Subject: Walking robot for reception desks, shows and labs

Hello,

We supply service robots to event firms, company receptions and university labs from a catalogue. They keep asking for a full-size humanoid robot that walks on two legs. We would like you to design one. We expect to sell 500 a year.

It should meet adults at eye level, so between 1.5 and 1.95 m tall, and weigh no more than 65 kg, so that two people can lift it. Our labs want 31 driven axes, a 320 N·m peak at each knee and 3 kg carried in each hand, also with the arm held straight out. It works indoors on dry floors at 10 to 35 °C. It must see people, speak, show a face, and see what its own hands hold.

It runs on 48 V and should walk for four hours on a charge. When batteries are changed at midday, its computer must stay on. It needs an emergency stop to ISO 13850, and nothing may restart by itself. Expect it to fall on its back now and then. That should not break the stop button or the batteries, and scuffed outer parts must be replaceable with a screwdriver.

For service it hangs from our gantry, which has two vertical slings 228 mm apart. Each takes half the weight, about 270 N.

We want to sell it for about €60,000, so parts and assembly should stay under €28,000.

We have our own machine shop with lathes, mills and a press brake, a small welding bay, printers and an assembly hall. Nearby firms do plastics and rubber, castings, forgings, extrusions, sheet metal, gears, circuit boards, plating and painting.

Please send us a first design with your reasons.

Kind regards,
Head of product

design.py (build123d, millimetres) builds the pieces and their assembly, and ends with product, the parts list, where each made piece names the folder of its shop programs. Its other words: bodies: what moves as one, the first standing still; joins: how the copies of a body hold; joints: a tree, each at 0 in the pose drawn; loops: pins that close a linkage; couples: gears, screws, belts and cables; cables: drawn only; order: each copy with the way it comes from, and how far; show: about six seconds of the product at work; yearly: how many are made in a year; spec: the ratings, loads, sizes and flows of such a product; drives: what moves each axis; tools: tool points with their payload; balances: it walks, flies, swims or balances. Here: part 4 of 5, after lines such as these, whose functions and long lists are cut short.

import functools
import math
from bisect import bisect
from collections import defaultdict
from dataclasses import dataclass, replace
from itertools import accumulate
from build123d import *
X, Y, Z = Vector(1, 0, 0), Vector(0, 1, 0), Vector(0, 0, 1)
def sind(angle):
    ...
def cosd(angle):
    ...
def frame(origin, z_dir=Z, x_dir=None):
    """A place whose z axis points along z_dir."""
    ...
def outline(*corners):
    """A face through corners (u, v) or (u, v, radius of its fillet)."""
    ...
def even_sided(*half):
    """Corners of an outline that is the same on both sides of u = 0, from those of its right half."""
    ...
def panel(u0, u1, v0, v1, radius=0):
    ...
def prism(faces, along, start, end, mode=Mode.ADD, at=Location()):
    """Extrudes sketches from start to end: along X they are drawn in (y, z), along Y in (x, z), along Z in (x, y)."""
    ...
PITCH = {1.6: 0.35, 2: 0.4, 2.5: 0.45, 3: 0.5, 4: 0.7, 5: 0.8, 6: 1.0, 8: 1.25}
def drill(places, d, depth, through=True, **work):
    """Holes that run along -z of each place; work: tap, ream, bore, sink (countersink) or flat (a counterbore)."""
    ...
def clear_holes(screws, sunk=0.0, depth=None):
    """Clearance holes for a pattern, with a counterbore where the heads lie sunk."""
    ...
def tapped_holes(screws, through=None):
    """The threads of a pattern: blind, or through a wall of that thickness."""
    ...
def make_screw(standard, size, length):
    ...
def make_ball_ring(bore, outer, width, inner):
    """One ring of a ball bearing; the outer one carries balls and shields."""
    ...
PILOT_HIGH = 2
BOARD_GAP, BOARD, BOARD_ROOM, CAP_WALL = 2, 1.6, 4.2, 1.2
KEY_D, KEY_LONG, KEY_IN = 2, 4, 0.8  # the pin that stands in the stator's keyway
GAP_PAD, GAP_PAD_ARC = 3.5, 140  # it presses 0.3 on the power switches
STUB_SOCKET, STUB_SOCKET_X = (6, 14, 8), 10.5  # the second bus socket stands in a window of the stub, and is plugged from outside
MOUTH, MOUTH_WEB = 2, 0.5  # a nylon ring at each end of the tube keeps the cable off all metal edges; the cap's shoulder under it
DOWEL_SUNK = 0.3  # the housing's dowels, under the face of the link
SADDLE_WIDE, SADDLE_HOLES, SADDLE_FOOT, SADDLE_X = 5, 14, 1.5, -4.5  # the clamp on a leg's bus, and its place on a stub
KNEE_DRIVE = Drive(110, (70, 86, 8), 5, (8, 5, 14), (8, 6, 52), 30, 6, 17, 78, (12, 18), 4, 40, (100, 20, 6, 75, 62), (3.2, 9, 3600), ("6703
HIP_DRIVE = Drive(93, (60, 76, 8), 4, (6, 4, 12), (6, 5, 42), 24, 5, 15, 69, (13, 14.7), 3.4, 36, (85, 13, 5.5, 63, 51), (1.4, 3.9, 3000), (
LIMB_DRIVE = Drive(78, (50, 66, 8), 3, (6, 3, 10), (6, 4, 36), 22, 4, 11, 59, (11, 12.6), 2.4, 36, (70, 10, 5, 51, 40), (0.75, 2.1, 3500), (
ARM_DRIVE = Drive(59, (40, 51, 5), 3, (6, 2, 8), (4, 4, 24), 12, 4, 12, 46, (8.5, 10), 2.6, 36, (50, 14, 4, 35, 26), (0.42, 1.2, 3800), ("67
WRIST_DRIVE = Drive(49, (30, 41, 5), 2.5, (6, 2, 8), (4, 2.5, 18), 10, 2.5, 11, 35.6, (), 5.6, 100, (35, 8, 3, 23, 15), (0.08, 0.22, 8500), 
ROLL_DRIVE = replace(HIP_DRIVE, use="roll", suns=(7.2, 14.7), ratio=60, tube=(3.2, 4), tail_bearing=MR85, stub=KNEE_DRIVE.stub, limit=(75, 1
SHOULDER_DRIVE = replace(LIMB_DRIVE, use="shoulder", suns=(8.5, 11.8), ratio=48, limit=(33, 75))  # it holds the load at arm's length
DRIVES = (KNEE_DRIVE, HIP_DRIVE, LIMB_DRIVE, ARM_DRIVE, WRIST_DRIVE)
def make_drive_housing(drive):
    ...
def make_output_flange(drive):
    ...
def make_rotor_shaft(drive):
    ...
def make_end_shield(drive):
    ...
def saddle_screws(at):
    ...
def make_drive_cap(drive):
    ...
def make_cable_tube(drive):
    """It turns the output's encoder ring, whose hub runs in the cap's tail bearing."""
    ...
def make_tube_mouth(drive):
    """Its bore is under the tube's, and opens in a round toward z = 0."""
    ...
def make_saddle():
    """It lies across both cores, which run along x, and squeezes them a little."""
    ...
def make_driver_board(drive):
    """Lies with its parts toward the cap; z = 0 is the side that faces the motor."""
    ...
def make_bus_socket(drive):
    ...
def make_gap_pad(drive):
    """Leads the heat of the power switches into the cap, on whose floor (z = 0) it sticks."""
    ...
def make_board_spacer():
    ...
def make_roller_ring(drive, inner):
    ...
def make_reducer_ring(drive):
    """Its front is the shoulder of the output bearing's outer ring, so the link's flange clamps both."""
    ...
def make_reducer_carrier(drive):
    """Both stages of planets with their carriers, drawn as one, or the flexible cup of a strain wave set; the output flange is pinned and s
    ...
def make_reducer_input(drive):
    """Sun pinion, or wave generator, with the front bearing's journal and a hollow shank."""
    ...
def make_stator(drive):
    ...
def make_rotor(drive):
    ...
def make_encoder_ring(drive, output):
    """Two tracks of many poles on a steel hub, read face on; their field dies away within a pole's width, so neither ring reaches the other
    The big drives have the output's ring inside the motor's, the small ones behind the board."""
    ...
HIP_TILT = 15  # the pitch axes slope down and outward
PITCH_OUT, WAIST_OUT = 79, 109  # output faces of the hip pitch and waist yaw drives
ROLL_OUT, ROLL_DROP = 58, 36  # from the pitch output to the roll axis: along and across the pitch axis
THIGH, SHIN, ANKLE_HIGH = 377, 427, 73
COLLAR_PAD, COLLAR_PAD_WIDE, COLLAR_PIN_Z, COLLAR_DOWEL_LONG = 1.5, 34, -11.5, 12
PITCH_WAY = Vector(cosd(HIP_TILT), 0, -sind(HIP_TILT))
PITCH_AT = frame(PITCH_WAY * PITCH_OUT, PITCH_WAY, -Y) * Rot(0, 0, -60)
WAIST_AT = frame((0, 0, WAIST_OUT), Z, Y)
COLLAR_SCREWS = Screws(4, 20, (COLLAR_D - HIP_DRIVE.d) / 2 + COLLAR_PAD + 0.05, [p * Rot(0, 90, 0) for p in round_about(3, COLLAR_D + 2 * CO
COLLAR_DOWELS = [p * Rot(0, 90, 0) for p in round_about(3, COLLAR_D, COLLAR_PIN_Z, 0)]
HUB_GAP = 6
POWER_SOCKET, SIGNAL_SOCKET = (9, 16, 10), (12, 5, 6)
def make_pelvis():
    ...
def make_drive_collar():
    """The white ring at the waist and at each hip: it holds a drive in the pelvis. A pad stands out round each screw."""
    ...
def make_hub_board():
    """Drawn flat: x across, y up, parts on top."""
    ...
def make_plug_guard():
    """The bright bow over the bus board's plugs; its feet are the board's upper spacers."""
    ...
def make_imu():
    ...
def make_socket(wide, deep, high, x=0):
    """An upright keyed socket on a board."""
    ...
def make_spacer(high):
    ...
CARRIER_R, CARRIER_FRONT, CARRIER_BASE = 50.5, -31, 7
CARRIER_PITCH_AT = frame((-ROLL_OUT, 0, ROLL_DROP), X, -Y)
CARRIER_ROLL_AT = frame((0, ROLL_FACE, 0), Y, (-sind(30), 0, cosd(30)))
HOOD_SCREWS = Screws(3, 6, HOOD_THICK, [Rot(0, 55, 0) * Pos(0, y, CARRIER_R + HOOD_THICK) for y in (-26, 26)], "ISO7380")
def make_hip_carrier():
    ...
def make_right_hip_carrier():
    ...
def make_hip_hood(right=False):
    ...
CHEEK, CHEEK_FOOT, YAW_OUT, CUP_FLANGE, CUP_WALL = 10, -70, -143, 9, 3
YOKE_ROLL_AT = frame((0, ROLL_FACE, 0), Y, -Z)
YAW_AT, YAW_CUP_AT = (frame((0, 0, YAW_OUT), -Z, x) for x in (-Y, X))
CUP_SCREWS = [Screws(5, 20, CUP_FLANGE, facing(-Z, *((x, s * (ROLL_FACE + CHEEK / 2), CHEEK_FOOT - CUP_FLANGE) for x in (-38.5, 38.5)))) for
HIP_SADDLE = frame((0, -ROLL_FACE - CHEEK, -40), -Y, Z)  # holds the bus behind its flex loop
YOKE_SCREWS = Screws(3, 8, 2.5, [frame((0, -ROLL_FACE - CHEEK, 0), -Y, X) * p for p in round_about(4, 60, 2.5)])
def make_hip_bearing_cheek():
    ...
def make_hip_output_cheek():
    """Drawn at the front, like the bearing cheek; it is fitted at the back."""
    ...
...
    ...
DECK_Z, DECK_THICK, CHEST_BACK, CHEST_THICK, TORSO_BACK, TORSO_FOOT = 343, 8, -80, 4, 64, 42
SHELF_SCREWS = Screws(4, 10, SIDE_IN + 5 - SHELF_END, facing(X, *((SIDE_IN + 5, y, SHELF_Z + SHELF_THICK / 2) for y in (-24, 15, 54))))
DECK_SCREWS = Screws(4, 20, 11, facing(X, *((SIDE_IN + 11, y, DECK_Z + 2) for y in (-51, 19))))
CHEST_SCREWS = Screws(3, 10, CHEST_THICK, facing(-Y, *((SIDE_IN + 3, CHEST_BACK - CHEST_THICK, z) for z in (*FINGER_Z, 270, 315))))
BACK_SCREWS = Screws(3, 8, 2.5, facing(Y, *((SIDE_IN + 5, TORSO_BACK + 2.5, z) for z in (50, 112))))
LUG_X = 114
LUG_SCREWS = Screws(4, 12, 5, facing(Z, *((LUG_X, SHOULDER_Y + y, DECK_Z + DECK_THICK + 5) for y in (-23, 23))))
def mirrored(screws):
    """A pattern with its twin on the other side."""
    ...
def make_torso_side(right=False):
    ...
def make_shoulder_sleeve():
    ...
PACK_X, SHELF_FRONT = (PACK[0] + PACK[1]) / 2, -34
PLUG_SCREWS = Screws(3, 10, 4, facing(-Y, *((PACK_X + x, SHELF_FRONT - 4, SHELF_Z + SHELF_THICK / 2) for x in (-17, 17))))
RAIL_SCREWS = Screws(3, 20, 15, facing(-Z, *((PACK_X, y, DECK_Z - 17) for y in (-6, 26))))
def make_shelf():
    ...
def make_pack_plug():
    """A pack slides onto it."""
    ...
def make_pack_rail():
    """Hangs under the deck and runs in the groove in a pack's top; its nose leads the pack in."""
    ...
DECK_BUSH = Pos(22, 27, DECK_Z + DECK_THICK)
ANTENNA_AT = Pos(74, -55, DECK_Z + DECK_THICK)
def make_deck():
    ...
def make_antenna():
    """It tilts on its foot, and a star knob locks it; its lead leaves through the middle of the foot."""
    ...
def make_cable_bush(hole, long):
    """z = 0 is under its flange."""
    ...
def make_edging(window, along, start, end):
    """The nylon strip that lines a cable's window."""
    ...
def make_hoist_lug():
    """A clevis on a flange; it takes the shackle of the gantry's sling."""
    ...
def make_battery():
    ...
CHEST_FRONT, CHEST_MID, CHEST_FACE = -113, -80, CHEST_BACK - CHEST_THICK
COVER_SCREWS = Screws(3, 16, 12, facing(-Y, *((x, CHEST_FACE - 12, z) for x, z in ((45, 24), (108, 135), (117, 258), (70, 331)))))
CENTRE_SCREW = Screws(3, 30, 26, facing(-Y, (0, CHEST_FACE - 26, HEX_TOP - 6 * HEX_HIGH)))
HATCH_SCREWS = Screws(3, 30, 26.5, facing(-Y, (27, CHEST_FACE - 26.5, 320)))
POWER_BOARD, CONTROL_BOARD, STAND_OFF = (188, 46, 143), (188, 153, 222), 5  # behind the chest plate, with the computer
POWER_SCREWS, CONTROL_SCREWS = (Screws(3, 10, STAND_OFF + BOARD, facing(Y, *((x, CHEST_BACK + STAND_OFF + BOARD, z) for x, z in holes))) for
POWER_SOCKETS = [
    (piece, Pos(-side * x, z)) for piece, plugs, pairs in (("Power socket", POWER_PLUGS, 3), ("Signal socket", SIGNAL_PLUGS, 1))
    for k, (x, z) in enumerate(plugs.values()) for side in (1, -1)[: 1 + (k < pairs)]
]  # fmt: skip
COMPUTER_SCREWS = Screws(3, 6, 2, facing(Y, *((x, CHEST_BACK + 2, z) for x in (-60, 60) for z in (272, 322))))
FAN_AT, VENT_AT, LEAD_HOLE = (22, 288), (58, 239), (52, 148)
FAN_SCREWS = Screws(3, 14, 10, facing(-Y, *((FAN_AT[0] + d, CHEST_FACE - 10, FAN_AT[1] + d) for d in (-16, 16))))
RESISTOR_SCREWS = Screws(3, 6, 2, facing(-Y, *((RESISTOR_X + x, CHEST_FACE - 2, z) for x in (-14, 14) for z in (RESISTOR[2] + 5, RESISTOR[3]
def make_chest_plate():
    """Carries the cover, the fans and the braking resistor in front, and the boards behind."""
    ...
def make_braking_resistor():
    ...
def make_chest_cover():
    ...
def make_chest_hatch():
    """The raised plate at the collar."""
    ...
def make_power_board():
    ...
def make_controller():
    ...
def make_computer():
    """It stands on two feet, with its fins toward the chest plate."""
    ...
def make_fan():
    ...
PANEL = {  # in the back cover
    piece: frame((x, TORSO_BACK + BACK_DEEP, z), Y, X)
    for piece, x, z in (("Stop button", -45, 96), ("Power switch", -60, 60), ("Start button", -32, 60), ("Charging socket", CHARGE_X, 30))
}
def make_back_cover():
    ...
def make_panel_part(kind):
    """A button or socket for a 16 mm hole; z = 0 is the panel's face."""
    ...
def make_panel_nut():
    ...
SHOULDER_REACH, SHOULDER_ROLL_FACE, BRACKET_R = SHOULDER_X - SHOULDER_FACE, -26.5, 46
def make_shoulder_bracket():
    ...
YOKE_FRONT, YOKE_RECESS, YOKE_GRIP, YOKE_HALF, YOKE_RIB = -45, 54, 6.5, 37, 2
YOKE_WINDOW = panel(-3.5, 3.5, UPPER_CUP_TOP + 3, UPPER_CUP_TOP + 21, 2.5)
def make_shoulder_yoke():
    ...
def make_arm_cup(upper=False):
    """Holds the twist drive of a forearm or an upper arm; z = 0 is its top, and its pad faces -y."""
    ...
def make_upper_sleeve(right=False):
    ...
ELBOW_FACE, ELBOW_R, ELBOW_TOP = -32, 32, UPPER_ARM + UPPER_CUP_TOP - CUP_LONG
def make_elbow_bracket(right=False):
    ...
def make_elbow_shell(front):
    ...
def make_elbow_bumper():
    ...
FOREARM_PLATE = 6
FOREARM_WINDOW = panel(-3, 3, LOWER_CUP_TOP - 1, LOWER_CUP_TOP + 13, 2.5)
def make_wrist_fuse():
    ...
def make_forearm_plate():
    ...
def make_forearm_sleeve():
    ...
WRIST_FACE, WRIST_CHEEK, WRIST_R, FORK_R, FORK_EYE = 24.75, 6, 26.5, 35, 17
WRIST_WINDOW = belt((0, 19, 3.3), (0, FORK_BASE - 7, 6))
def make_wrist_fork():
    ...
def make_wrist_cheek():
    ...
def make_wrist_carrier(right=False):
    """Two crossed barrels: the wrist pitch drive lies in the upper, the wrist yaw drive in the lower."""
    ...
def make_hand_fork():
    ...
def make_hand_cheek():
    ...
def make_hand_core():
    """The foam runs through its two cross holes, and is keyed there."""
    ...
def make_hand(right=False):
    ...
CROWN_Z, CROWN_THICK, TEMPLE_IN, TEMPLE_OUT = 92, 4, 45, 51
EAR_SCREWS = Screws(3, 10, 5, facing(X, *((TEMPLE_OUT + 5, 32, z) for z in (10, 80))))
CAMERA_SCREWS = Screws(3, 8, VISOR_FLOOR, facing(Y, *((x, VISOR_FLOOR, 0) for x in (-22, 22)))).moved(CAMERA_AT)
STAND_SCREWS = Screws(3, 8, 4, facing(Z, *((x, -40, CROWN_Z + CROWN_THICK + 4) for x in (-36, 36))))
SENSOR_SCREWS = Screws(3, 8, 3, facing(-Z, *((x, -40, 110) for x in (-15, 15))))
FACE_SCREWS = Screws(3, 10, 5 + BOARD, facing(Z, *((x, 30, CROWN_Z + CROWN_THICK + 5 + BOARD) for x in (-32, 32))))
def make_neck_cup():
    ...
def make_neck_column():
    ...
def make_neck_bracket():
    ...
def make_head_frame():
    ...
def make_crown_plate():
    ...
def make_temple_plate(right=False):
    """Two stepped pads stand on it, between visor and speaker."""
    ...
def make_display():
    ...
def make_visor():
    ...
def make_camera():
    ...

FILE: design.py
def make_speaker():
    """A flat case in three steps, with the grille on the highest."""
    with BuildPart() as speaker:
        prism(outline((12, -2, 6), (42, -2, 8), (57, 14, 8), (57, 48, 6), (52, 55, 8), (57, 80, 8), (47, 93, 6), (20, 93, 6), (12, 84, 6)), X, TEMPLE_OUT, TEMPLE_OUT + EAR_SCREWS.grip)
        for step_out, corners in ((10, ((14, 17), (44, 15), (54, 24), (54, 46), (47, 54), (49, 73), (14, 73))), (14, ((19, 22), (42, 21), (48, 27), (48, 44), (41, 52), (19, 56)))):
            prism(outline(*((*corner, 4) for corner in corners)), X, TEMPLE_OUT + EAR_SCREWS.grip, TEMPLE_OUT + step_out)
            chamfer(speaker.edges().group_by(Axis.X)[-1], 1.5)
        prism([panel(23, 41, z - 1, z + 1, 0.9) for z in range(27, 49, 5)], X, TEMPLE_OUT + 13, 70, Mode.SUBTRACT)
        clear_holes(EAR_SCREWS)
    return speaker.part


def make_right_speaker():
    return mirror(make_speaker(), Plane.YZ)


def make_sensor_stand():
    low = CROWN_Z + CROWN_THICK
    with BuildPart() as stand:
        prism(outline(*even_sided((27, 110, 3.3), (27, low), (41, low), (41, low + 4), (31, low + 4, 3.3), (31, 113, 2))), Y, -62, -18)
        clear_holes(STAND_SCREWS)
        clear_holes(SENSOR_SCREWS)
    return stand.part


def make_top_sensor():
    with BuildPart() as sensor:
        prism(outline((-64, 113), (-14, 113), (-14, 118), (-42, 131), (-64, 131)), X, -30, 30)
        prism(panel(-23, 23, 116, 129, 1), Y, -65.5, -64)  # its window
        tapped_holes(SENSOR_SCREWS)
    return sensor.part


def make_face_board():
    low = CROWN_Z + CROWN_THICK + 5
    with BuildPart() as board:
        prism(panel(-42, 42, -12, 36, 2), Z, low, low + BOARD)
        prism([panel(-10, 10, 2, 22), panel(-38, -18, -8, -2), panel(18, 38, -8, -2)], Z, low + BOARD, low + 5)
        drill(FACE_SCREWS.places, 3.2, BOARD)
    return board.part


# ---------------------------------------------------------------- parts list, and the order in which it goes together

ALU, HARD_ALU, CAST_ALU, STEEL, NYLON = "aluminium 6061-T6", "aluminium 7075-T6", "aluminium A356", "alloy steel 42CrMo4", "PA12"
WHITE, BLACK, LACQUER, SILVER, DARK = "#e4e4e8 paint", "#303036 paint", "#c4c6ca paint", "aluminium", "#2b2b2f anodised aluminium"
pieces, makers, places = {}, {}, defaultdict(list)
bodies, joins, joints, couples, drives, loops, cables = defaultdict(list), [], [], [], [], [], []
order, units = [], {}
benches = [order]  # the steps of the group that is being built, innermost last


def made(name, material, finish, maker, *sizes):
    pieces[name] = {"folder": name.lower().replace(" ", "_"), "material": material, "finish": finish}
    makers[name] = functools.partial(maker, *sizes)


def bought(name, sold_as, material, finish, grams, maker, *sizes, **more):
    pieces[name] = {"bought": sold_as, "material": material, "finish": finish, "grams": grams, **more}
    makers[name] = functools.partial(maker, *sizes)


def copies(name):
    piece = makers[name]()
    return [place * piece for place in places[name]]


def xyz(v):
    return [round(c, 5) + 0.0 for c in v]


def thread(male, d, start, end, pitch=None):
    return {"male": male, "d": d, "pitch": pitch or PITCH[d], "from": xyz(start), "to": xyz(end)}


def tapped(screws, through=None):
    """The threads that a bought unit offers a pattern of screws: blind, or through a wall of that thickness."""
    end = screws.grip + through if through else screws.length + 2 * PITCH[screws.size]
    return [thread(False, screws.size, (p * Pos(0, 0, -screws.grip)).position, (p * Pos(0, 0, -end)).position) for p in screws.places]


def flipped(v, side):
    v = Vector(v)
    return Vector(side * v.X, v.Y, v.Z)


@dataclass
class Link:
    """A rigid body. Everything on it is given as on the left side; on the right (side -1) places are mirrored."""

    name: str
    place: Location
    side: int = 1

    def at(self, local=Location()):
        plane = Plane(local)
        return self.place * frame(*(flipped(v, self.side) for v in (plane.origin, plane.z_dir, plane.x_dir)))

    def point(self, *v):
        return (self.place * Pos(flipped(Vector(*v), self.side))).position

    def way(self, *v):
        return (self.point(*v) - self.point(0, 0, 0)).normalized()


def copy_of(piece, body, place):
    places[piece].append(place)
    bodies[body].append(f"{piece}-{len(places[piece])}")
    return bodies[body][-1]


def step(names, way=None, travel=0):
    benches[-1].append({"put": names, **({"from": xyz(way), "travel": travel} if way else {})})


def put(piece, link, way=None, travel=0, at=None):
    """One copy on a link, brought in from `way`. Without `at` it is drawn in the link's own frame."""
    name = copy_of(piece, link.name, link.place if at is None else link.at(at))
    step([name], way and link.way(way), travel)
    return name


def fasten(link, screws, sunk=0):
    if screws.name not in pieces:
        size = f"{'M' * (screws.standard != 'TAPPING')}{screws.size:g}x{screws.length:g}"
        pieces[screws.name] = {"bought": f"{screws.standard} {size}", "finish": "blackened steel"}
        makers[screws.name] = functools.partial(make_screw, screws.standard, screws.size, screws.length)
    by_way = defaultdict(list)
    for place in screws.places:
        by_way[tuple(xyz(Plane(link.at(place)).z_dir))].append(copy_of(screws.name, link.name, link.at(place)))
    for way, names in by_way.items():
        step(names, way, screws.length + sunk + 2)


def start_group():
    benches.append([])


def end_group(name):
    """Closes a group that is built aside; it is put in later as "@name"."""
    order.append({"group": name, "steps": benches.pop()})
    return "@" + name


def ball_bearing(size, inner_body, outer_body, place, way, travel=12):
    name, *sizes = size
    sold_as = f"ball bearing {name}{' open' if sizes[2] < 4 else '-ZZ'}, {sizes[0]} x {sizes[1]} x {sizes[2]}"
    grams = round(0.0047 * (sizes[1] ** 2 - sizes[0] ** 2) * sizes[2], 1)
    rings = []
    for part, body, share in (("inner", inner_body, 0.35), ("outer", outer_body, 0.65)):
        bought(f"Bearing {name} {part} ring", sold_as, "bearing steel", "steel", round(share * grams, 1), make_ball_ring, *sizes, part == "inner")
        rings.append(copy_of(f"Bearing {name} {part} ring", body, place))
    step(rings, way, travel)
    return rings


DRIVE_GRAMS = {  # bearing outer, inner; reducer ring, carrier, input; stator, rotor; encoder ring of the motor, of the output
    110: (62, 53, 130, 400, 17, 590, 215, 10, 4),
    93: (52, 43, 88, 270, 12, 333, 120, 10, 4),
    78: (44, 36, 56, 145, 11, 193, 72, 10, 4),
    59: (17, 15, 33, 90, 6, 113, 49, 2.5, 2.5),
    49: (13, 11, 29, 17, 24, 41, 15, 1.5, 1.5),
}


def reducer_parts(drive):
    return [f"Reducer {drive.name} {part}" for part in (("ring gear", "flexspline", "wave generator") if drive.wave else ("ring gear", "planet carrier", "sun gear"))]


def rating(drive):
    """Rated and peak N m at the output."""
    return [round(min(torque * drive.ratio * drive.efficiency, most), 1) for torque, most in zip(drive.torque, drive.limit)]


def tube_size(drive):
    """Flange, tube and the output's encoder ring are shared wherever the tube is the same."""
    return drive.name if drive is ROLL_DRIVE else drive.d


def housing_dowel(drive):
    return f"Dowel {drive.mount[1]}x{drive.dowel_long}"


LINED = ("hip pitch", "hip yaw", "waist yaw", "shoulder pitch", "shoulder roll", "upper arm yaw", "elbow", "forearm roll", "neck yaw")  # a bus runs through their tubes
NONIUS = "nonius magnet ring for an iC-MU sensor, absolute to 17 bits"
for drive in DRIVES:
    d, grams, (bore, outer, width) = drive.d, DRIVE_GRAMS[drive.d], drive.bearing
    made(f"Drive housing {d}", HARD_ALU, DARK, make_drive_housing, drive)
    made(f"Rotor shaft {d}", HARD_ALU, SILVER, make_rotor_shaft, drive)
    made(f"End shield {d}", HARD_ALU, DARK, make_end_shield, drive)
    if drive not in (KNEE_DRIVE, WRIST_DRIVE):
        made(f"Drive cap {d}", ALU, DARK, make_drive_cap, drive)
    dowel = drive.mount[1], drive.dowel_long
    bought(housing_dowel(drive), "hardened dowel pin {} m6 x {}, steel, ISO 8734".format(*dowel), "hardened steel, 60 HRC", "ground steel", round(0.0062 * dowel[0] ** 2 * dowel[1], 1), make_dowel, *dowel)
    rollers = f"slim crossed roller bearing {bore} x {outer} x {width}, sealed"
    bought(f"Output bearing {d} outer ring", rollers, "bearing steel", "ground steel", grams[0], make_roller_ring, drive, False)
    bought(f"Output bearing {d} inner ring", rollers, "bearing steel", "ground steel", grams[1], make_roller_ring, drive, True)
    motor = f"frameless torque motor {drive.motor[0]} x {drive.motor[1]}, bore {drive.motor[4]}, {drive.torque[0]} N m, peak {drive.torque[1]} N m, {drive.torque[2]} rpm, 48 V, with thermistor"
    bought(f"Motor {d} stator", motor, "laminated silicon steel and copper", "copper", grams[5], make_stator, drive)
    bought(f"Motor {d} rotor", motor, "steel ring with neodymium magnets", "nickel", grams[6], make_rotor, drive)
    bought(f"Motor encoder ring {d}", f"{NONIUS}, {drive.encoders[0]} across, bore {drive.tail:g}", "steel and bonded ferrite", "dark grey plastic", grams[7], make_encoder_ring, drive, False)
for drive in (*DRIVES, ROLL_DRIVE, SHOULDER_DRIVE):
    size, grams, (ring_gear, carrier, sun) = tube_size(drive), DRIVE_GRAMS[drive.d], reducer_parts(drive)
    if drive is not SHOULDER_DRIVE:
        made(f"Output flange {size}", HARD_ALU, SILVER, make_output_flange, drive)
        made(f"Cable tube {size}", "stainless steel 304", "ground steel", make_cable_tube, drive)
        bought(f"Output encoder ring {size}", f"{NONIUS}, {drive.encoders[1]} across, on a stepped hub, bore {drive.tube[1]}", "steel and bonded ferrite", "dark grey plastic", grams[8], make_encoder_ring, drive, True)
    if drive.stub:
        made(f"Stub cap {drive.d}", HARD_ALU, DARK, make_drive_cap, drive)
    gears = "{} reducer, hollow component set {}, {} to 1, {:.3g} N m, peak {:.0f} N m".format("size 14 short-cup strain wave" if drive.wave else "two-stage planetary", drive.bearing[1], drive.ratio, *rating(drive))
    bought(ring_gear, gears, "hardened steel", "steel", grams[2], make_reducer_ring, drive)
    bought(carrier, gears, "hardened steel", "steel", grams[3], make_reducer_carrier, drive, threads=tapped(drive.carrier_screws(), drive.carrier_plate))
    bought(sun, gears, "hardened steel", "steel", grams[4], make_reducer_input, drive)
for drive, kind, amps, grams in ((HIP_DRIVE, "right-angle", 40, 5), (ARM_DRIVE, "upright", 20, 3.5), (WRIST_DRIVE, "right-angle", 3, 0.7)):
    made(f"Driver board {drive.board[0]}", "FR4", "green", make_driver_board, drive)
    sold_as = f"keyed {kind} board socket, 4 power and 4 CAN contacts, {amps} A each, {2 * amps} A for 2 s, {drive.socket[2]} wide"
    bought(f"Bus socket {drive.board[0]}", sold_as, "PPS and copper alloy", "black plastic", grams, make_bus_socket, drive)
    bought(f"Tube mouth {drive.mouth_d:g}", f"nylon cable bush with a rounded mouth, {drive.tube[0] - 0.2:g} x {drive.mouth_d:g} x {MOUTH}", "PA6", "black plastic", 0.1, make_tube_mouth, drive)
for drive, grams in ((HIP_DRIVE, 5.5), (ARM_DRIVE, 2.4)):
    bought(f"Gap pad {drive.board[0]}", f"heat-conducting gap pad, {GAP_PAD} thick, 6 W/m K, self-adhesive, die-cut", "silicone", "grey rubber", grams, make_gap_pad, drive)
bought("Stub socket", "keyed upright board socket, 2 power and 2 CAN contacts, 40 A each, 80 A for 2 s", "PPS and copper alloy", "#b03028 plastic", 2.5, make_socket, *STUB_SOCKET)
bought("Cable saddle", f"nylon saddle clamp for flat cable 5.2 x 2.6, holes {SADDLE_HOLES} apart", "PA6", "black plastic", 0.2, make_saddle)
bought("Wrist fuse", "in-line micro fuse 3 A slow, 63 V DC, in a moulded holder with leads", "PA6", "black plastic", 1.5, make_wrist_fuse)
bought("Board spacer", "nylon spacer 2.2 x 4 x 2", "PA6", "white plastic", 0.02, make_board_spacer)
bought("Stator key", "hardened dowel pin 2 m6 x 4, steel, ISO 8734", "hardened steel, 60 HRC", "ground steel", 0.1, make_dowel, KEY_D, KEY_LONG)


def build_drive(name, drive, case, case_at, output, output_at):
    """One drive, built on the bench: its housing belongs to the link `case`, its flange to the link `output`."""
    d, fixed, turning, rotor = drive.d, case.at(case_at), output.at(output_at), name + " rotor"
    front, size, (ring_piece, carrier_piece, sun_piece) = Plane(fixed).z_dir, tube_size(drive), reducer_parts(drive)

    def fit(piece, body, place, way=None, travel=-drive.end, to=None, how="press"):
        new = copy_of(piece, body, place)
        step([new], way, travel)
        if to:
            joins.append([new, to, how])
        return new

    start_group()
    shaft = fit(f"Rotor shaft {d}", rotor, fixed)
    magnets = fit(f"Motor {d} rotor", rotor, fixed, -front, to=shaft, how="glue")
    rear_bearing = ball_bearing(drive.rotor_bearing, rotor, case.name, fixed * Pos(0, 0, drive.rear_seat), -front)
    rotor_group = end_group(name + " rotor")

    start_group()
    flange = fit(f"Output flange {size}", output.name, turning)
    tube = fit(f"Cable tube {size}", output.name, turning, -front, to=flange)
    inner, outer = copy_of(f"Output bearing {d} inner ring", output.name, turning), copy_of(f"Output bearing {d} outer ring", case.name, fixed)
    step([inner, outer], -front, -drive.end)
    carrier = fit(carrier_piece, output.name, turning, -front, 10 - drive.end, flange)
    fasten(Link(output.name, turning), drive.carrier_screws(), 8)
    output_group = end_group(name + " output")

    start_group()
    housing = fit(f"Drive housing {d}", case.name, fixed)
    front_bearing = ball_bearing(drive.rotor_bearing, rotor, case.name, fixed * Pos(0, 0, drive.nose), -front, -drive.end)
    fit(ring_piece, case.name, fixed, front, to=housing, how="glue")  # its pins carry the torque
    sun = fit(sun_piece, rotor, fixed, front, to=shaft)
    step([rotor_group], -front, -drive.end)
    stator = fit(f"Motor {d} stator", case.name, fixed, -front, to=housing, how="glue")  # the key carries the torque
    key_at = fixed * drive.key_place() * Pos(0, 0, (drive.motor[0] - d) / 2 - KEY_IN)
    key = fit("Stator key", case.name, key_at, Plane(key_at).z_dir, 8, housing)
    shield = fit(f"End shield {d}", case.name, fixed, -front, 15)
    step([output_group], front, 10 - drive.end)
    fit(f"Motor encoder ring {d}", rotor, fixed, -front, 12, shaft, "glue")
    output_ring = functools.partial(fit, f"Output encoder ring {size}", output.name, turning, -front, 14, tube, "glue")
    hub = drive.big and output_ring()
    step([copy_of("Board spacer", case.name, fixed * p * Pos(0, 0, -BOARD - BOARD_GAP)) for p in drive.board_screws().places], -front, 8)
    on_board = fixed * Pos(0, 0, drive.board_top) * Rot(180, 0, 0)
    board = fit(f"Driver board {drive.board[0]}", case.name, on_board, -front, 12)
    fit(f"Bus socket {drive.board[0]}", case.name, on_board * Pos(0, 0, BOARD), -front, 8, board, "solder")
    if drive.stub and drive.big:
        fit("Stub socket", case.name, on_board * Pos(STUB_SOCKET_X, 0, BOARD), -front, 8, board, "solder")
    fasten(case, drive.board_screws().moved(case_at))
    hub = hub or output_ring()
    tail_bearing = ball_bearing(drive.tail_bearing, output.name, case.name, fixed * Pos(0, 0, drive.tail_end), -front)
    start_group()
    cap = fit(f"{'Stub' if drive.stub else 'Drive'} cap {d}", case.name, fixed)
    if not drive.wave:
        fit(f"Gap pad {drive.board[0]}", case.name, fixed * Pos(0, 0, drive.end + CAP_WALL), front, 10, cap, "glue")
    step([end_group(name + " cap")], -front, 15)
    fasten(case, drive.cap_screws().moved(case_at))
    if name.endswith(LINED):
        fit(f"Tube mouth {drive.mouth_d:g}", output.name, turning * Pos(0, 0, PILOT_HIGH), front, 5, flange, "glue")
        fit(f"Tube mouth {drive.mouth_d:g}", case.name, fixed * Pos(0, 0, drive.mouth_end) * Rot(180, 0, 0), -front, 5, cap, "glue")
    dowels = [copy_of(housing_dowel(drive), case.name, fixed * place) for place in drive.dowel_places(-1 - DOWEL_SUNK - drive.dowel_long)]
    step(dowels, front, drive.dowel_long + 2)
    joins.extend([dowel, housing, how] for dowel in dowels for how in ("press", "glue"))
    joins.extend([a, b, "press"] for a, b in ((tail_bearing[0], hub), (inner, flange), (outer, housing), (front_bearing[0], sun), (rear_bearing[0], shaft), (front_bearing[1], housing)))
    joins.extend([a, b, "glue"] for a, b in ((sun, shaft), (tube, flange), (key, housing), (rear_bearing[1], shield), (tail_bearing[1], cap)))
    joints.append({"name": rotor, "type": "hinge", "on": case.name, "moves": rotor, "at": xyz(fixed.position), "axis": xyz(front)})
    units[name] = dict(name=name, drive=drive, group=end_group(name + " drive"), stator=stator, rotor=magnets, sun=sun, carrier=carrier, cap=cap, front=front, case=case, case_at=case_at, output=output, output_at=output_at)
    return units[name]


def seat_drive(unit):
    """The drive goes into its link from behind, and is screwed to the link's flange."""
    step([unit["group"]], -unit["front"], round(-unit["drive"].end) + 10)
    fasten(unit["case"], unit["drive"].mount_screws().moved(unit["case_at"]))


def hinge(name, parent, child, at, axis, span, posed=0.0):
    """span: the range about the upright zero; posed: the angle at which it stands."""
    joints.append({"name": name, "type": "hinge", "on": parent.name, "moves": child.name, "at": xyz(at), "axis": xyz(axis), "range": [round(a - posed, 1) for a in span]})


def driven(unit, joint=None):
    """Couples a drive's rotor to the hinge that it turns, and rates it."""
    drive, hinged = unit["drive"], next(j for j in joints if j["name"] == (joint or unit["name"]))
    sense = (1 if hinged["moves"] == unit["output"].name else -1) * (1 if unit["front"].dot(Vector(hinged["axis"])) > 0 else -1)
    couples.append({"follows": unit["name"] + " rotor", "drive": hinged["name"], "ratio": sense * drive.ratio * (-1 if drive.wave else 1), "between": [unit["sun"], unit["carrier"]], "unit": True})
    rated, peak = rating(drive)
    drives.append({"joint": hinged["name"], "by": [unit["stator"], unit["rotor"]], "rated": rated, "peak": peak, "speed": round(6 * drive.torque[2] / drive.ratio)})

for name, material, finish, maker, *sizes in (
    ("Pelvis", CAST_ALU, BLACK, make_pelvis),
    ("Drive collar", HARD_ALU, WHITE, make_drive_collar),
    ("Plug guard", ALU, SILVER, make_plug_guard),
    ("Hub board", "FR4", "#22262c plastic", make_hub_board),
    ("Left hip carrier", HARD_ALU, DARK, make_hip_carrier),
    ("Right hip carrier", HARD_ALU, DARK, make_right_hip_carrier),
    ("Left hip hood", "ABS", BLACK, make_hip_hood),
    ("Right hip hood", "ABS", BLACK, make_hip_hood, True),
    ("Hip bearing cheek", HARD_ALU, SILVER, make_hip_bearing_cheek),
    ("Hip output cheek", HARD_ALU, SILVER, make_hip_output_cheek),
    ("Yaw cup", HARD_ALU, WHITE, make_yaw_cup),
    ("Yoke cover", "ABS", WHITE, make_yoke_cover),
    ("Thigh block", HARD_ALU, SILVER, make_thigh_block),
    ("Thigh bridge", ALU, SILVER, make_thigh_bridge),
    ("Thigh output plate", HARD_ALU, SILVER, make_thigh_output_plate),
    ("Thigh bearing plate", HARD_ALU, SILVER, make_thigh_bearing_plate),
    ("Thigh front shell", "ABS", WHITE, make_thigh_shell, True),
    ("Thigh back shell", "ABS", WHITE, make_thigh_shell, False),
    ("Left shin frame", CAST_ALU, BLACK, make_shin_frame),
    ("Right shin frame", CAST_ALU, BLACK, make_shin_frame, True),
    ("Shin front shell", "ABS", WHITE, make_shin_shell),
    ("Left calf shell", "ABS", WHITE, make_calf_shell),
    ("Right calf shell", "ABS", WHITE, make_right_calf_shell),
    ("Ankle crank", HARD_ALU, DARK, make_crank, ANKLE_CRANK),
    ("Waist crank", HARD_ALU, DARK, make_crank, WAIST_CRANK),
    ("Long ankle rod", STEEL, "blackened steel", make_ankle_rod, ANKLE_RODS[0]),
    ("Short ankle rod", STEEL, "blackened steel", make_ankle_rod, ANKLE_RODS[1]),
    ("Waist rod", HARD_ALU, DARK, make_rod, WAIST_ROD),
    ("Cross", STEEL, "blackened steel", make_cross),
    ("Foot plate", CAST_ALU, BLACK, make_foot_plate),
    ("Shoe", "ABS", WHITE, make_shoe),
    ("Sole", "rubber NR", "#2e2e33 rubber", make_sole),
    ("Turntable", HARD_ALU, DARK, make_turntable),
    ("Trunk guide", NYLON, "black plastic", make_trunk_guide),
    ("Waist cheek", HARD_ALU, DARK, make_waist_cheek),
    ("Shelf", HARD_ALU, SILVER, make_shelf),
    ("Pack rail", ALU, SILVER, make_pack_rail),
    ("Left torso side", CAST_ALU, LACQUER, make_torso_side),
    ("Right torso side", CAST_ALU, LACQUER, make_torso_side, True),
    ("Deck", ALU, SILVER, make_deck),
    ("Hoist lug", HARD_ALU, DARK, make_hoist_lug),
    ("Shoulder sleeve", HARD_ALU, DARK, make_shoulder_sleeve),
    ("Chest plate", ALU, SILVER, make_chest_plate),
    ("Power board", "FR4", "green", make_power_board),
    ("Chest cover", "ABS", BLACK, make_chest_cover),
    ("Chest hatch", "ABS", BLACK, make_chest_hatch),
    ("Back cover", "ABS", BLACK, make_back_cover),
    ("Shoulder bracket", HARD_ALU, SILVER, make_shoulder_bracket),
    ("Shoulder yoke", HARD_ALU, SILVER, make_shoulder_yoke),
    ("Arm cup", ALU, SILVER, make_arm_cup),
    ("Upper arm cup", HARD_ALU, SILVER, make_arm_cup, True),
    ("Left upper arm sleeve", "ABS", WHITE, make_upper_sleeve),
    ("Right upper arm sleeve", "ABS", WHITE, make_upper_sleeve, True),
    ("Left elbow bracket", HARD_ALU, DARK, make_elbow_bracket),
    ("Right elbow bracket", HARD_ALU, DARK, make_elbow_bracket, True),
    ("Elbow front shell", "ABS", WHITE, make_elbow_shell, True),
    ("Elbow back shell", "ABS", WHITE, make_elbow_shell, False),
    ("Elbow bumper", "rubber NR", "black rubber", make_elbow_bumper),
    ("Forearm plate", HARD_ALU, SILVER, make_forearm_plate),
    ("Forearm sleeve", "ABS", WHITE, make_forearm_sleeve),
    ("Wrist fork", ALU, WHITE, make_wrist_fork),
    ("Wrist cheek", ALU, WHITE, make_wrist_cheek),
    ("Left wrist carrier", ALU, DARK, make_wrist_carrier),
    ("Right wrist carrier", ALU, DARK, make_wrist_carrier, True),
    ("Hand fork", ALU, WHITE, make_hand_fork),
    ("Hand cheek", ALU, WHITE, make_hand_cheek),
    ("Hand core", ALU, SILVER, make_hand_core),
    ("Left hand", "foam", "#e4e4e8 plastic", make_hand),
    ("Right hand", "foam", "#e4e4e8 plastic", make_hand, True),
    ("Neck cup", ALU, SILVER, make_neck_cup),
    ("Neck column", ALU, SILVER, make_neck_column),
    ("Neck bracket", ALU, SILVER, make_neck_bracket),
    ("Head frame", ALU, SILVER, make_head_frame),
    ("Crown plate", ALU, SILVER, make_crown_plate),
    ("Left temple plate", ALU, SILVER, make_temple_plate),
    ("Right temple plate", ALU, SILVER, make_temple_plate, True),
    ("Sensor stand", ALU, SILVER, make_sensor_stand),
    ("Visor", "ABS", BLACK, make_visor),
):
    made(name, material, finish, maker, *sizes)
for name, length in zip(("Long ankle rod", "Short ankle rod"), map(rod_length, ANKLE_RODS)):
    pieces[name]["threads"] = [thread(True, STUD, (0, 0, end), (0, 0, end + way * ROD_THREAD)) for end, way in ((0, 1), (length, -1))]

BALL_JOINT = f"studded rod end M8, male, high misalignment, {BALL_TILT} degrees"
bought("Rod end eye", BALL_JOINT, "steel", "blackened steel", 19, make_ball_eye, threads=[thread(True, STUD, (SHANK, 0, 0), (16, 0, 0))])
STUD_THREAD = [thread(True, STUD, (0, 0, -BALL_OUT), (0, 0, -BALL_OUT - CRANK_THICK))]
bought("Rod end stud", BALL_JOINT, "bearing steel", "chrome", 19, make_ball_stud, threads=STUD_THREAD)
ANKLE_JOINT = BALL_JOINT.replace("male", "female")
bought("Ankle rod eye", ANKLE_JOINT, "steel", "blackened steel", 23, make_ankle_rod_eye, threads=[thread(False, STUD, (SHANK, 0, 0), (SHANK - SHANK_THREAD - 4, 0, 0))])
bought("Ankle rod stud", ANKLE_JOINT, "bearing steel", "chrome", 19, make_ball_stud, threads=STUD_THREAD)
pieces["Lock nut"], makers["Lock nut"] = {"bought": "ISO4035 M8", "finish": "blackened steel"}, make_lock_nut
bought("Pivot pin", "shoulder screw 8 x 12, M6, ISO 7379, 12.9", "alloy steel 12.9", "steel", 11.9, make_pivot_pin, threads=[thread(True, 6, (0, 0, -PIN_NECK), (0, 0, -PIN_THREAD))])
bought("Dowel", "hardened dowel pin 6 m6 x 16, steel, ISO 8734", "hardened steel, 60 HRC", "ground steel", 3.55, make_dowel, DOWEL_D, DOWEL_LONG)
bought("Collar dowel", "hardened dowel pin 6 m6 x 12 with a pulling thread, steel, ISO 8735", "hardened steel, 60 HRC", "ground steel", 2.4, make_dowel, DOWEL_D, COLLAR_DOWEL_LONG)
bought("Pivot bush", "flanged composite bush 8 x 10 x 7.5, flange 15", "steel, bronze and PTFE", "bronze", 2.2, make_pivot_bush)
bought("Cable clip", "nylon P-clip for 7 mm cable", "PA6", "white plastic", 0.5, make_cable_clip)
bought("Sole washer", "large washer M3, 3.2 x 9 x 0.8, steel, ISO 7093-1", "steel", "steel", 0.35, make_sole_washer)
for name, hole, long, grams in (("12", 12, 3.8, 0.17), ("12 long", 12, 4.8, 0.2), ("14", 14, 10.5, 0.5)):
    bought(f"Cable bush {name}", f"nylon cable bush for a {hole} mm hole, {long} long", "PA6", "black plastic", grams, make_cable_bush, hole, long)
for name, *sizes in (("Yoke", YOKE_WINDOW, Y, SHOULDER_ROLL_FACE - YOKE_GRIP, SHOULDER_ROLL_FACE), ("Forearm", FOREARM_WINDOW, X, ELBOW_FACE - FOREARM_PLATE, ELBOW_FACE), ("Wrist", WRIST_WINDOW, X, WRIST_FACE, WRIST_FACE + WRIST_CHEEK)):
    bought(f"{name} edging", "self-adhesive nylon grommet strip, cut to length", "PA6", "black plastic", 0.2, make_edging, *sizes)
bought("Inertial unit", "6-axis inertial measuring unit, CAN, 5 V", "aluminium", SILVER, 70, make_imu)
bought("Power socket", "keyed board socket, 2 power and 4 signal contacts, 60 A, 120 A for 2 s", "nylon and brass", "#b03028 plastic", 3, make_socket, *POWER_SOCKET)
bought("Signal socket", "keyed board socket, 2 x 5 contacts, 2 mm pitch, 3 A", "nylon and brass", "#eee8d8 plastic", 0.5, make_socket, *SIGNAL_SOCKET)
for high in (HUB_GAP, STAND_OFF):
    bought(f"Spacer {high}", f"nylon spacer 3.2 x 6 x {high}", "PA6", "white plastic", 0.14, make_spacer, high)
bought("Battery", "lithium-ion battery pack 46.8 V 12.3 Ah, 576 Wh, 40 A, 100 A for 2 s, with protection circuit, thermistor and fuse", "cells in a PC-ABS case", "#303036 plastic", 3200, make_battery)
bought("Pack plug", "blind-mate battery plug on a flange, 2 power and 2 CAN contacts, 60 A, 120 A for 2 s", "nylon and brass", "black plastic", 12, make_pack_plug)
bought("Motion controller", "real-time controller with 5 CAN FD ports, analogue inputs and a watchdog output, 24 V 12 W", "FR4", "#5c6a30 plastic", 130, make_controller)
bought("Computer", "embedded AI computer with radio and heat sink, 24 V 60 W", "aluminium", DARK, 520, make_computer)
bought("Antenna", "2.4 and 5 GHz stub antenna on a self-adhesive foot, with coaxial lead", "ABS", "black plastic", 6, make_antenna)
bought("Braking resistor", "flat braking resistor in an aluminium case, 1.2 ohm, 100 W on a plate, 3 kW for 1 s, with thermal switch", "aluminium", SILVER, 85, make_braking_resistor)
bought("Fan", "axial fan 40 x 40 x 10, 24 V 1.2 W", "PBT", "black plastic", 14, make_fan)
for name, sold_as, material, finish, kind in (
    ("Stop button", "emergency stop button 16 mm, latching, 2 NC, 24 V 1 A", "plastic", "#c0281e plastic", "mushroom"),
    ("Power switch", "flush push switch 16 mm, latching, 1 NO, 60 V 1 A", "brass", "nickel", "flush"),
    ("Start button", "flush push button 16 mm, 1 NO, 60 V 1 A", "brass", "nickel", "flush"),
    ("Charging socket", "circular panel socket 16 mm, 2 poles, 60 V 10 A", "brass", "nickel", "socket"),
):
    bought(name, sold_as, material, finish, 14, make_panel_part, kind, threads=[thread(True, 16, (0, 0, 0), (0, 0, -10), 1)])
bought("Panel nut", "panel nut M16 x 1", "brass", "nickel", 2.7, make_panel_nut, threads=[thread(False, 16, (0, 0, 0), (0, 0, 3), 1)])
bought("Display", "curved OLED display panel 125 x 76, 5 V 2 W", "glass", "#1b2030 plastic", 42, make_display)
bought("Stereo camera", "stereo depth camera, USB, 5 V 2.5 W", "aluminium", "#3a3c44 paint", 75, make_camera, threads=tapped(CAMERA_SCREWS))
bought("Top sensor", "solid-state lidar sensor, 12 V 6 W", "aluminium", "#6a686c paint", 70, make_top_sensor, threads=tapped(SENSOR_SCREWS))
bought("Left speaker", "boxed speaker with microphone, left, 4 ohm 3 W", "ABS", "black plastic", 55, make_speaker)
bought("Right speaker", "boxed speaker with microphone, right, 4 ohm 3 W", "ABS", "black plastic", 55, make_right_speaker)
bought("Face board", "display and audio interface module, USB, 12 V 4 W", "FR4", "#5c6a30 plastic", 22, make_face_board)

THIGH_LEAN, KNEE_BEND = 6, 12.5
ARM_POSE = {  # shoulder pitch, roll, yaw; elbow; forearm roll, wrist pitch, wrist yaw
    1: (-11.5, 9, -3, 34, 2, 4, 0),
    -1: (-11.5, 7.5, -3, 32, 2, 3, 0),
}
RANGE = {  # degrees from upright
    "hip pitch": (-40, 150), "hip roll": (-25, 90), "hip yaw": (-90, 90), "knee": (0, 140), "ankle pitch": (-50, 30), "ankle roll": (-20, 20),
    "waist yaw": (-90, 90), "waist roll": (-25, 25), "waist pitch": (-15, 35), "neck yaw": (-90, 90), "neck pitch": (-35, 35),
    "shoulder pitch": (-90, 180), "shoulder roll": (-10, 165), "upper arm yaw": (-135, 135), "elbow": (0, 135),
    "forearm roll": (-90, 90), "wrist pitch": (-60, 60), "wrist yaw": (-45, 45),
}  # fmt: skip
# The controller also keeps the limbs off each other, and takes ankle and waist to full pitch or full roll but not both; each range is listed by itself
SIDES = {1: "left", -1: "right"}


def swung(parent, name, origin, axis, angle=0.0, then=Location()):
    """The link that hangs on `parent` at origin, turned about the axis; `then` leads on from there to its own origin."""
    local = Pos(origin) * Location((0, 0, 0), tuple(axis), angle) * then
    plane, side = Plane(local), parent.side
    return Link(name, parent.place * frame(flipped(plane.origin, side), flipped(plane.z_dir, side), flipped(plane.x_dir, side) * side), side)


def axis_joint(kind, parent, child, origin, axis, posed=0.0, sided=True):
    """The hinge between two links; origin and axis are given on the parent."""
    name = f"{SIDES[parent.side]} {kind}" if sided else kind
    hinge(name, parent, child, parent.point(origin), parent.way(axis) * parent.side, RANGE[kind], posed)
    return name


def stub_bearing(unit):
    """The fork's second bearing goes on the drive's cap."""
    drive = unit["drive"]
    place = unit["case"].at(unit["case_at"]) * Pos(0, 0, drive.stub_tip)
    inner, outer = ball_bearing(drive.stub, unit["case"].name, unit["output"].name, place, -unit["front"])
    joins.append([inner, unit["cap"], "press"])
    return outer


def saddle(link, at):
    """Clamps a leg's bus at one end of a flex loop."""
    put("Cable saddle", link, Plane(at).z_dir, 6, at)
    fasten(link, saddle_screws(at))


def bolt_on(unit, grip):
    fasten(unit["output"], unit["drive"].output_screws(grip).moved(unit["output_at"]))


def bushes(link, seat, places):
    for place in places:
        joins.append([put("Pivot bush", link, Plane(place).z_dir, 9, place), seat, "press"])


def pins(link, screws, at=Location()):
    for place in screws.moved(at).places:
        put("Pivot pin", link, Plane(place).z_dir, screws.length + 2, place * Pos(0, 0, -PIN_SHOULDER))


def rod_end(kind, body, stud_body, stud, toward):
    """A ball joint: its stud lies as `stud` does, and its shank points at `toward`."""
    along = (toward - stud.position).normalized()
    up = Plane(stud).z_dir
    eye = frame(stud.position, up - along * up.dot(along), along)
    return [copy_of(f"{kind} eye", body, eye), copy_of(f"{kind} stud", stud_body, stud)]


def build_rod(name, piece, *ends):
    """A rod with both its ends locked, built aside; an end is the body that its stud belongs to, and the stud's place."""
    (_, top), (_, bottom) = ends
    along, across = (bottom.position - top.position).normalized(), Plane(top).z_dir
    flats = along.cross(across)
    start_group()
    step([copy_of(piece, name, frame(top.position + along * (SHANK - SHANK_THREAD), along, flats))])
    for (body, ball), other in zip(ends, (bottom, top)):
        along = (other.position - ball.position).normalized()
        nut = copy_of("Lock nut", name, frame(ball.position + along * (SHANK if "ankle" in name else SHANK - SHANK_THREAD - LOCK_NUT), along, flats))
        if "ankle" in name:  # the male thread carries the nut
            step([nut], -along, 18)
            step(rod_end("Ankle rod", name, body, ball, other.position), -along, SHANK_THREAD + 2)
        else:
            start_group()
            step(rod_end("Rod end", name, body, ball, other.position))
            step([nut], along, 18)
            step([end_group(f"{name} end on {body}")], -along, SHANK_THREAD + 2)
    return end_group(name)


def rod_joints(name, crank, other, top, bottom, span):
    """The rod hangs on the crank's ball, and its other ball closes the loop."""
    joints.append({"name": name, "type": "ball", "on": crank.name, "moves": name, "at": xyz(top), "axis": xyz((bottom - top).normalized()), "range": span})
    loops.append({"between": [name, other.name], "at": xyz(bottom), "type": "ball"})


def crank_drive(name, case, at, angle, reach):
    """A drive with a crank on its output; the crank's ball is returned with it."""
    crank = Link(name + " crank", case.place, case.side)
    crank_at = at * Rot(0, 0, angle)
    unit = build_drive(name + " crank", LIMB_DRIVE, case, at, crank, crank_at)
    return unit, crank.at(crank_at * Pos(-reach, 0, CRANK_THICK + BALL_OUT))


def fit_crank(unit, piece):
    crank, at = unit["output"], unit["output_at"]
    seat_drive(unit)
    put(piece, crank, Plane(at).z_dir, 6, at)
    bolt_on(unit, 3)
    joints.append({"name": unit["name"], "type": "hinge", "on": unit["case"].name, "moves": crank.name, "at": xyz(crank.at(at).position), "axis": xyz(unit["front"])})


def hip_angles(lean=THIGH_LEAN):
    """Pitch, roll and yaw that lean the thigh straight forward, although the pitch axis slopes."""
    pitch = math.degrees(math.asin(sind(lean) / cosd(HIP_TILT)))
    rest = Plane(Location((0, 0, 0), tuple(-PITCH_WAY), pitch).inverse() * Rot(-lean, 0, 0))
    roll = -math.degrees(math.atan2(rest.z_dir.X, rest.z_dir.Z))
    across = Plane(Rot(0, roll, 0) * rest.location).x_dir
    return pitch, roll, math.degrees(math.atan2(across.Y, across.X))


def leg_links(pelvis, side):
    pitch, roll, yaw = hip_angles()
    base, s = Link(pelvis.name, pelvis.place, side), SIDES[side]
    tilted = Rot(0, HIP_TILT, 0) * Pos(PITCH_OUT + ROLL_OUT, 0, -ROLL_DROP)
    carrier = swung(base, f"{s} hip carrier", (0, 0, 0), -PITCH_WAY, pitch, tilted)
    yoke = swung(carrier, f"{s} hip yoke", (0, 0, 0), -Y, roll + HIP_TILT)
    thigh = swung(yoke, f"{s} thigh", (0, 0, 0), Z, yaw)
    shin = swung(thigh, f"{s} shin", (0, 0, -THIGH), X, KNEE_BEND)
    foot = swung(shin, f"{s} foot", (0, 0, -SHIN), X, THIGH_LEAN - KNEE_BEND)
    return base, carrier, yoke, thigh, shin, Link(f"{s} ankle cross", foot.place, side), foot


def build_shin(thigh, shin, cross, foot):
    """Shin, ankle and foot, built aside."""
    s, ankle = SIDES[shin.side], THIGH_LEAN - KNEE_BEND
    knee = build_drive(f"{s} knee", KNEE_DRIVE, shin, SHIN_KNEE_AT, thigh, THIGH_KNEE_AT)
    cranks = [crank_drive(f"{s} {name} ankle", shin, at, sense * ankle, ANKLE_CRANK) for name, at, sense in zip(("upper", "lower"), ANKLE_AT, (-1, 1))]
    rods = []
    for (unit, top), piece, heel in zip(cranks, ("Long ankle rod", "Short ankle rod"), HEEL_STUDS.places[::-1]):
        name, bottom = unit["name"].replace("crank", "rod"), foot.at(heel * Pos(0, 0, BALL_OUT))
        rods.append((build_rod(name, piece, (unit["output"].name, top), (foot.name, bottom)), name, top, bottom))

    start_group()
    plate = put("Foot plate", foot)
    bushes(foot, plate, [frame((0, n * LUG_IN, -CROSS_DROP), -n * Y) for n in (1, -1)])
    put("Cross", cross, Z, 40)
    pins(cross, ROLL_PINS)
    put("Shoe", foot, Z, 90)
    fasten(foot, SHOE_SCREWS)
    put("Sole", foot, -Z, 30)
    step([copy_of("Sole washer", foot.name, foot.at(p * Pos(0, 0, -SOLE_WASHER[2]))) for p in SOLE_SCREWS.places], foot.way(-Z), 8)
    fasten(foot, SOLE_SCREWS)
    foot_group = end_group(foot.name)

    start_group()
    bone = put(f"{s.title()} shin frame", shin)
    seat_drive(knee)
    knee["bearing"] = stub_bearing(knee)
    for unit, _ in cranks:
        fit_crank(unit, "Ankle crank")
    bushes(shin, bone, [frame((n * EAR_IN, 0, -SHIN), -n * X) for n in (1, -1)])
    put("Shin front shell", shin, -Y, 90)
    fasten(shin, SHIN_FRONT)
    step([foot_group], shin.way(-Z), 50)
    pitch = axis_joint("ankle pitch", shin, cross, (0, 0, -SHIN), X, ankle)
    roll = axis_joint("ankle roll", cross, foot, (0, 0, -CROSS_DROP), Y)
    for (unit, _), (group, name, top, bottom) in zip(cranks, rods):
        step([group], unit["front"], 12)
        rod_joints(name, unit["output"], foot, top.position, bottom.position, [-BALL_TILT, BALL_TILT])
    paired([unit for unit, _ in cranks], pitch, roll, ANKLE_CRANK, HEEL_HALF + BALL_OUT, ANKLE_CRANK)
    pins(cross, PITCH_PINS)
    return knee, end_group(shin.name)


def paired(pair, pitch, roll, arm, lever, reach):
    """Two crank drives share two axes: in step they pitch, opposed they roll. `arm` and `lever` are the rods' arms about the pitch and the roll axis, `reach` the cranks'."""
    # Both motors turn for either axis, and their torque is shared when both axes ask at once; each axis names one and has the torque of both
    for unit, axis, other, share in zip(pair, (pitch, roll), (roll, pitch), (arm / reach, lever / reach)):
        driven(unit)
        one = drives.pop()
        drives.append({**one, "joint": axis, "with": other, "rated": round(2 * share * one["rated"]), "peak": round(2 * share * one["peak"]), "speed": round(one["speed"] / share)})


def build_leg(pelvis, side):
    base, carrier, yoke, thigh, shin, cross, foot = leg_links(pelvis, side)
    s, (pitch, roll, yaw) = SIDES[side], hip_angles()
    pitch_unit = build_drive(f"{s} hip pitch", HIP_DRIVE, base, PITCH_AT, carrier, CARRIER_PITCH_AT)
    roll_unit = build_drive(f"{s} hip roll", ROLL_DRIVE, carrier, CARRIER_ROLL_AT, yoke, YOKE_ROLL_AT)
    yaw_unit = build_drive(f"{s} hip yaw", HIP_DRIVE, yoke, YAW_CUP_AT, thigh, YAW_AT)
    axis_joint("hip pitch", base, carrier, PITCH_AT.position, -PITCH_WAY, pitch)
    axis_joint("hip roll", carrier, yoke, (0, 0, 0), -Y, roll)
    axis_joint("hip yaw", yoke, thigh, YAW_AT.position, Z, yaw)
    axis_joint("knee", thigh, shin, (0, 0, -THIGH), X, KNEE_BEND)
    knee, shin_group = build_shin(thigh, shin, cross, foot)
    start_group()
    put("Yaw cup", yoke, at=Location())
    seat_drive(yaw_unit)
    block = put("Thigh block", thigh, -Z, 8)
    bolt_on(yaw_unit, 7)
    for place in BLOCK_DOWELS:
        dowel = put("Dowel", thigh, Plane(place).z_dir, DOWEL_IN + 2, place * Pos(0, 0, -DOWEL_IN))
        joins.extend([dowel, block, how] for how in ("press", "glue"))
    yaw_group = end_group(f"{s} yaw cup")

    start_group()
    collar = put("Drive collar", base, at=PITCH_AT)
    seat_drive(pitch_unit)
    put(f"{s.title()} hip carrier", carrier, X, 10)
    bolt_on(pitch_unit, CARRIER_BASE)
    put(f"{s.title()} hip hood", carrier, X, 130)
    fasten(carrier, HOOD_SCREWS)
    seat_drive(roll_unit)
    outer = stub_bearing(roll_unit)
    joins.append([outer, put("Hip bearing cheek", yoke, -Y, 12), "press"])
    saddle(carrier, CARRIER_ROLL_AT * ROLL_DRIVE.saddle_place())
    saddle(yoke, HIP_SADDLE)
    step([copy_of("Hip output cheek", yoke.name, yoke.place * Rot(0, 0, 180))], yoke.way(Y), 8)
    bolt_on(roll_unit, CHEEK - 4)
    step([yaw_group], yoke.way(-Z), 20)
    for screws in CUP_SCREWS:
        fasten(yoke, screws)
    for turned in (Location(), Rot(0, 0, 180)):
        step([copy_of("Yoke cover", yoke.name, yoke.place * turned)], Plane(yoke.place * turned).y_dir * -1, 80)
        fasten(yoke, YOKE_SCREWS.moved(turned))

    put("Thigh output plate", thigh, X, 10, Location())
    fasten(thigh, PLATE_SCREWS)
    for at in BRIDGES:
        step([copy_of("Thigh bridge", thigh.name, thigh.place * at)], thigh.way(-X), 10)
        fasten(thigh, BRIDGE_SCREWS.moved(at))
    step([shin_group], thigh.way(-X), 30)
    bolt_on(knee, 5)
    joins.append([knee["bearing"], put("Thigh bearing plate", thigh, -X, 14, Rot(0, 0, 180)), "press"])
    for screws in (PLATE_SCREWS, *(BRIDGE_SCREWS.moved(at) for at in BRIDGES)):
        fasten(thigh, screws.moved(Rot(0, 0, 180)))
    saddle(shin, SHIN_KNEE_AT * KNEE_DRIVE.saddle_place())
    saddle(thigh, Rot(0, 0, 180) * KNEE_SADDLE)
    put("Thigh front shell", thigh, -Y, 110)
    for at in BRIDGES:
        fasten(thigh, THIGH_FRONT.moved(at))
    put("Thigh back shell", thigh, Y, 90)
    fasten(thigh, THIGH_MOUNT)
    fasten(thigh, THIGH_KNEE_SCREWS)
    put(f"{s.title()} calf shell", shin, Y, 60)
    fasten(shin, SHIN_MOUNT)
    into_pelvis(pitch_unit, collar, end_group(f"{s} leg"))
    for unit in (pitch_unit, roll_unit, yaw_unit, knee):
        driven(unit)
    return base, carrier, yoke, thigh, shin


def into_pelvis(unit, collar, group):
    """A drive goes into the pelvis in its collar."""
    step([group], unit["front"], 80)
    for place in (unit["case_at"] * p for p in COLLAR_DOWELS):
        dowel = put("Collar dowel", unit["case"], Plane(place).z_dir, COLLAR_DOWEL_LONG + 2, place * Pos(0, 0, -COLLAR_DOWEL_LONG - 0.2))
        joins.extend([dowel, collar, how] for how in ("press", "glue"))
    fasten(unit["case"], COLLAR_SCREWS.moved(unit["case_at"]))


def on_board(link, board, place, sockets):
    for piece, spot in sockets:
        joins.append([put(piece, link, Plane(place).z_dir, 6, place * Pos(0, 0, BOARD) * spot), board, "solder"])


def stood_off(link, screws, high):
    way = Plane(screws.places[0]).z_dir
    step([copy_of(f"Spacer {high}", link.name, link.at(p * Pos(0, 0, -screws.grip))) for p in screws.places], link.way(way), 8)

def build_torso(pelvis):
    table = swung(pelvis, "turntable", (0, 0, WAIST_OUT), Z)
    torso = swung(table, "torso", (0, 0, WAIST_RISE), X)
    cross, halves = Link("waist cross", torso.place), [Link("torso", torso.place, side) for side in SIDES]
    yaw_unit = build_drive("waist yaw", HIP_DRIVE, pelvis, WAIST_AT, table, TABLE_AT)
    axis_joint("waist yaw", pelvis, table, WAIST_AT.position, Z, sided=False)
    roll = axis_joint("waist roll", table, cross, (0, 0, WAIST_RISE - CROSS_DROP), Y, sided=False)
    pitch = axis_joint("waist pitch", cross, torso, (0, 0, 0), X, sided=False)
    start_group()
    collar = put("Drive collar", pelvis, at=WAIST_AT)
    seat_drive(yaw_unit)
    into_pelvis(yaw_unit, collar, end_group("waist collar"))
    driven(yaw_unit)
    plate = put("Turntable", table, Z, 8)
    bolt_on(yaw_unit, 3)
    joins.append([put("Trunk guide", table, Z, 8, TRUNK_WAY), plate, "glue"])
    put("Cable clip", table, Z, 6, TRUNK_WAY)
    fasten(table, CLIP_SCREW)
    bushes(table, plate, [frame((0, n * LUG_IN, WAIST_RISE - CROSS_DROP), -n * Y) for n in (1, -1)])
    put("Cross", cross, Z, 30)
    pins(cross, ROLL_PINS)
    pair = []
    for half, stud in zip(halves, TABLE_STUDS.places):
        name = f"{SIDES[half.side]} waist rod"
        unit, top = crank_drive(f"{SIDES[half.side]} waist", half, WAIST_DRIVE_AT, 180, WAIST_CRANK)
        bottom = table.at(stud * Pos(0, 0, BALL_OUT))
        rod = build_rod(name, "Waist rod", (unit["output"].name, top), (table.name, bottom))
        start_group()
        cheek = put("Waist cheek", half, at=Location())
        bushes(half, cheek, [frame((EAR_IN, 0, 0), -X)])
        fit_crank(unit, "Waist crank")
        step([rod], unit["front"], 12)  # each stud is turned in by the socket in its ball
        group = end_group(f"{SIDES[half.side]} waist cheek")
        order.append({"put": [group], "path": [[0, CRANK_THICK + 1, 0], [0, 0, 60]]})
        rod_joints(name, unit["output"], table, top.position, bottom.position, [-85, 85])
        pair.append(unit)
    pins(cross, PITCH_PINS)
    paired(pair, pitch, roll, TABLE_ARM, WAIST_ROD_X, WAIST_CRANK)
    put("Shelf", torso, Z, 10)
    fasten(torso, mirrored(CHEEK_SCREWS))
    for half in halves:
        put("Pack plug", torso, -Y, 15, Pos((half.side - 1) * PACK_X, 0, 0))
        fasten(half, PLUG_SCREWS)
        put(f"{SIDES[half.side].title()} torso side", half, X, 10)
        fasten(half, SHELF_SCREWS)
    start_group()
    deck = put("Deck", torso)
    joins.append([put("Cable bush 14", torso, Z, 12, DECK_BUSH), deck, "glue"])
    for half in halves:
        put("Pack rail", torso, -Z, 5, Pos((half.side - 1) * PACK_X, 0, 0))
        fasten(half, RAIL_SCREWS)
    joins.append([put("Antenna", torso, Z, 8, ANTENNA_AT), deck, "glue"])
    step([end_group("deck")], Z, 40)
    for half in halves:
        fasten(half, DECK_SCREWS)
        step([copy_of("Hoist lug", torso.name, torso.place * Pos((half.side - 1) * LUG_X, 0, 0))], Z, 10)
        fasten(half, LUG_SCREWS)

    start_group()
    chest = put("Chest plate", torso)
    put("Braking resistor", torso, -Y, 10)
    fasten(torso, RESISTOR_SCREWS)
    flat = frame((0, CHEST_BACK + STAND_OFF, 0), Y, -X)
    stood_off(torso, POWER_SCREWS, STAND_OFF)
    on_board(torso, put("Power board", torso, Y, 10, flat), flat, POWER_SOCKETS)
    fasten(torso, POWER_SCREWS)
    stood_off(torso, CONTROL_SCREWS, STAND_OFF)
    put("Motion controller", torso, Y, 10, flat)
    fasten(torso, CONTROL_SCREWS)
    put("Computer", torso, Y, 10)
    fasten(torso, COMPUTER_SCREWS)
    for half in halves:
        put("Fan", half, -Y, 10, frame((FAN_AT[0], CHEST_FACE, FAN_AT[1]), -Y, X))
        fasten(half, FAN_SCREWS)
        joins.append([put("Cable bush 12", half, -Y, 8, frame((LEAD_HOLE[0], CHEST_FACE, LEAD_HOLE[1]), -Y, X)), chest, "glue"])
    step([end_group("electronics")], -Y, 60)
    fasten(torso, mirrored(CHEST_SCREWS))
    put("Chest cover", torso, -Y, 30)
    fasten(torso, mirrored(COVER_SCREWS))
    fasten(torso, CENTRE_SCREW)
    put("Chest hatch", torso, -Y, 10)
    fasten(torso, mirrored(HATCH_SCREWS))

    start_group()
    put("Back cover", torso)
    for piece, place in PANEL.items():
        put(piece, torso, Y, 25, place)
        put("Panel nut", torso, -Y, 18, place * Pos(0, 0, -5.5))
    step([end_group("back cover")], Y, 40)
    fasten(torso, mirrored(BACK_SCREWS))
    return table, torso
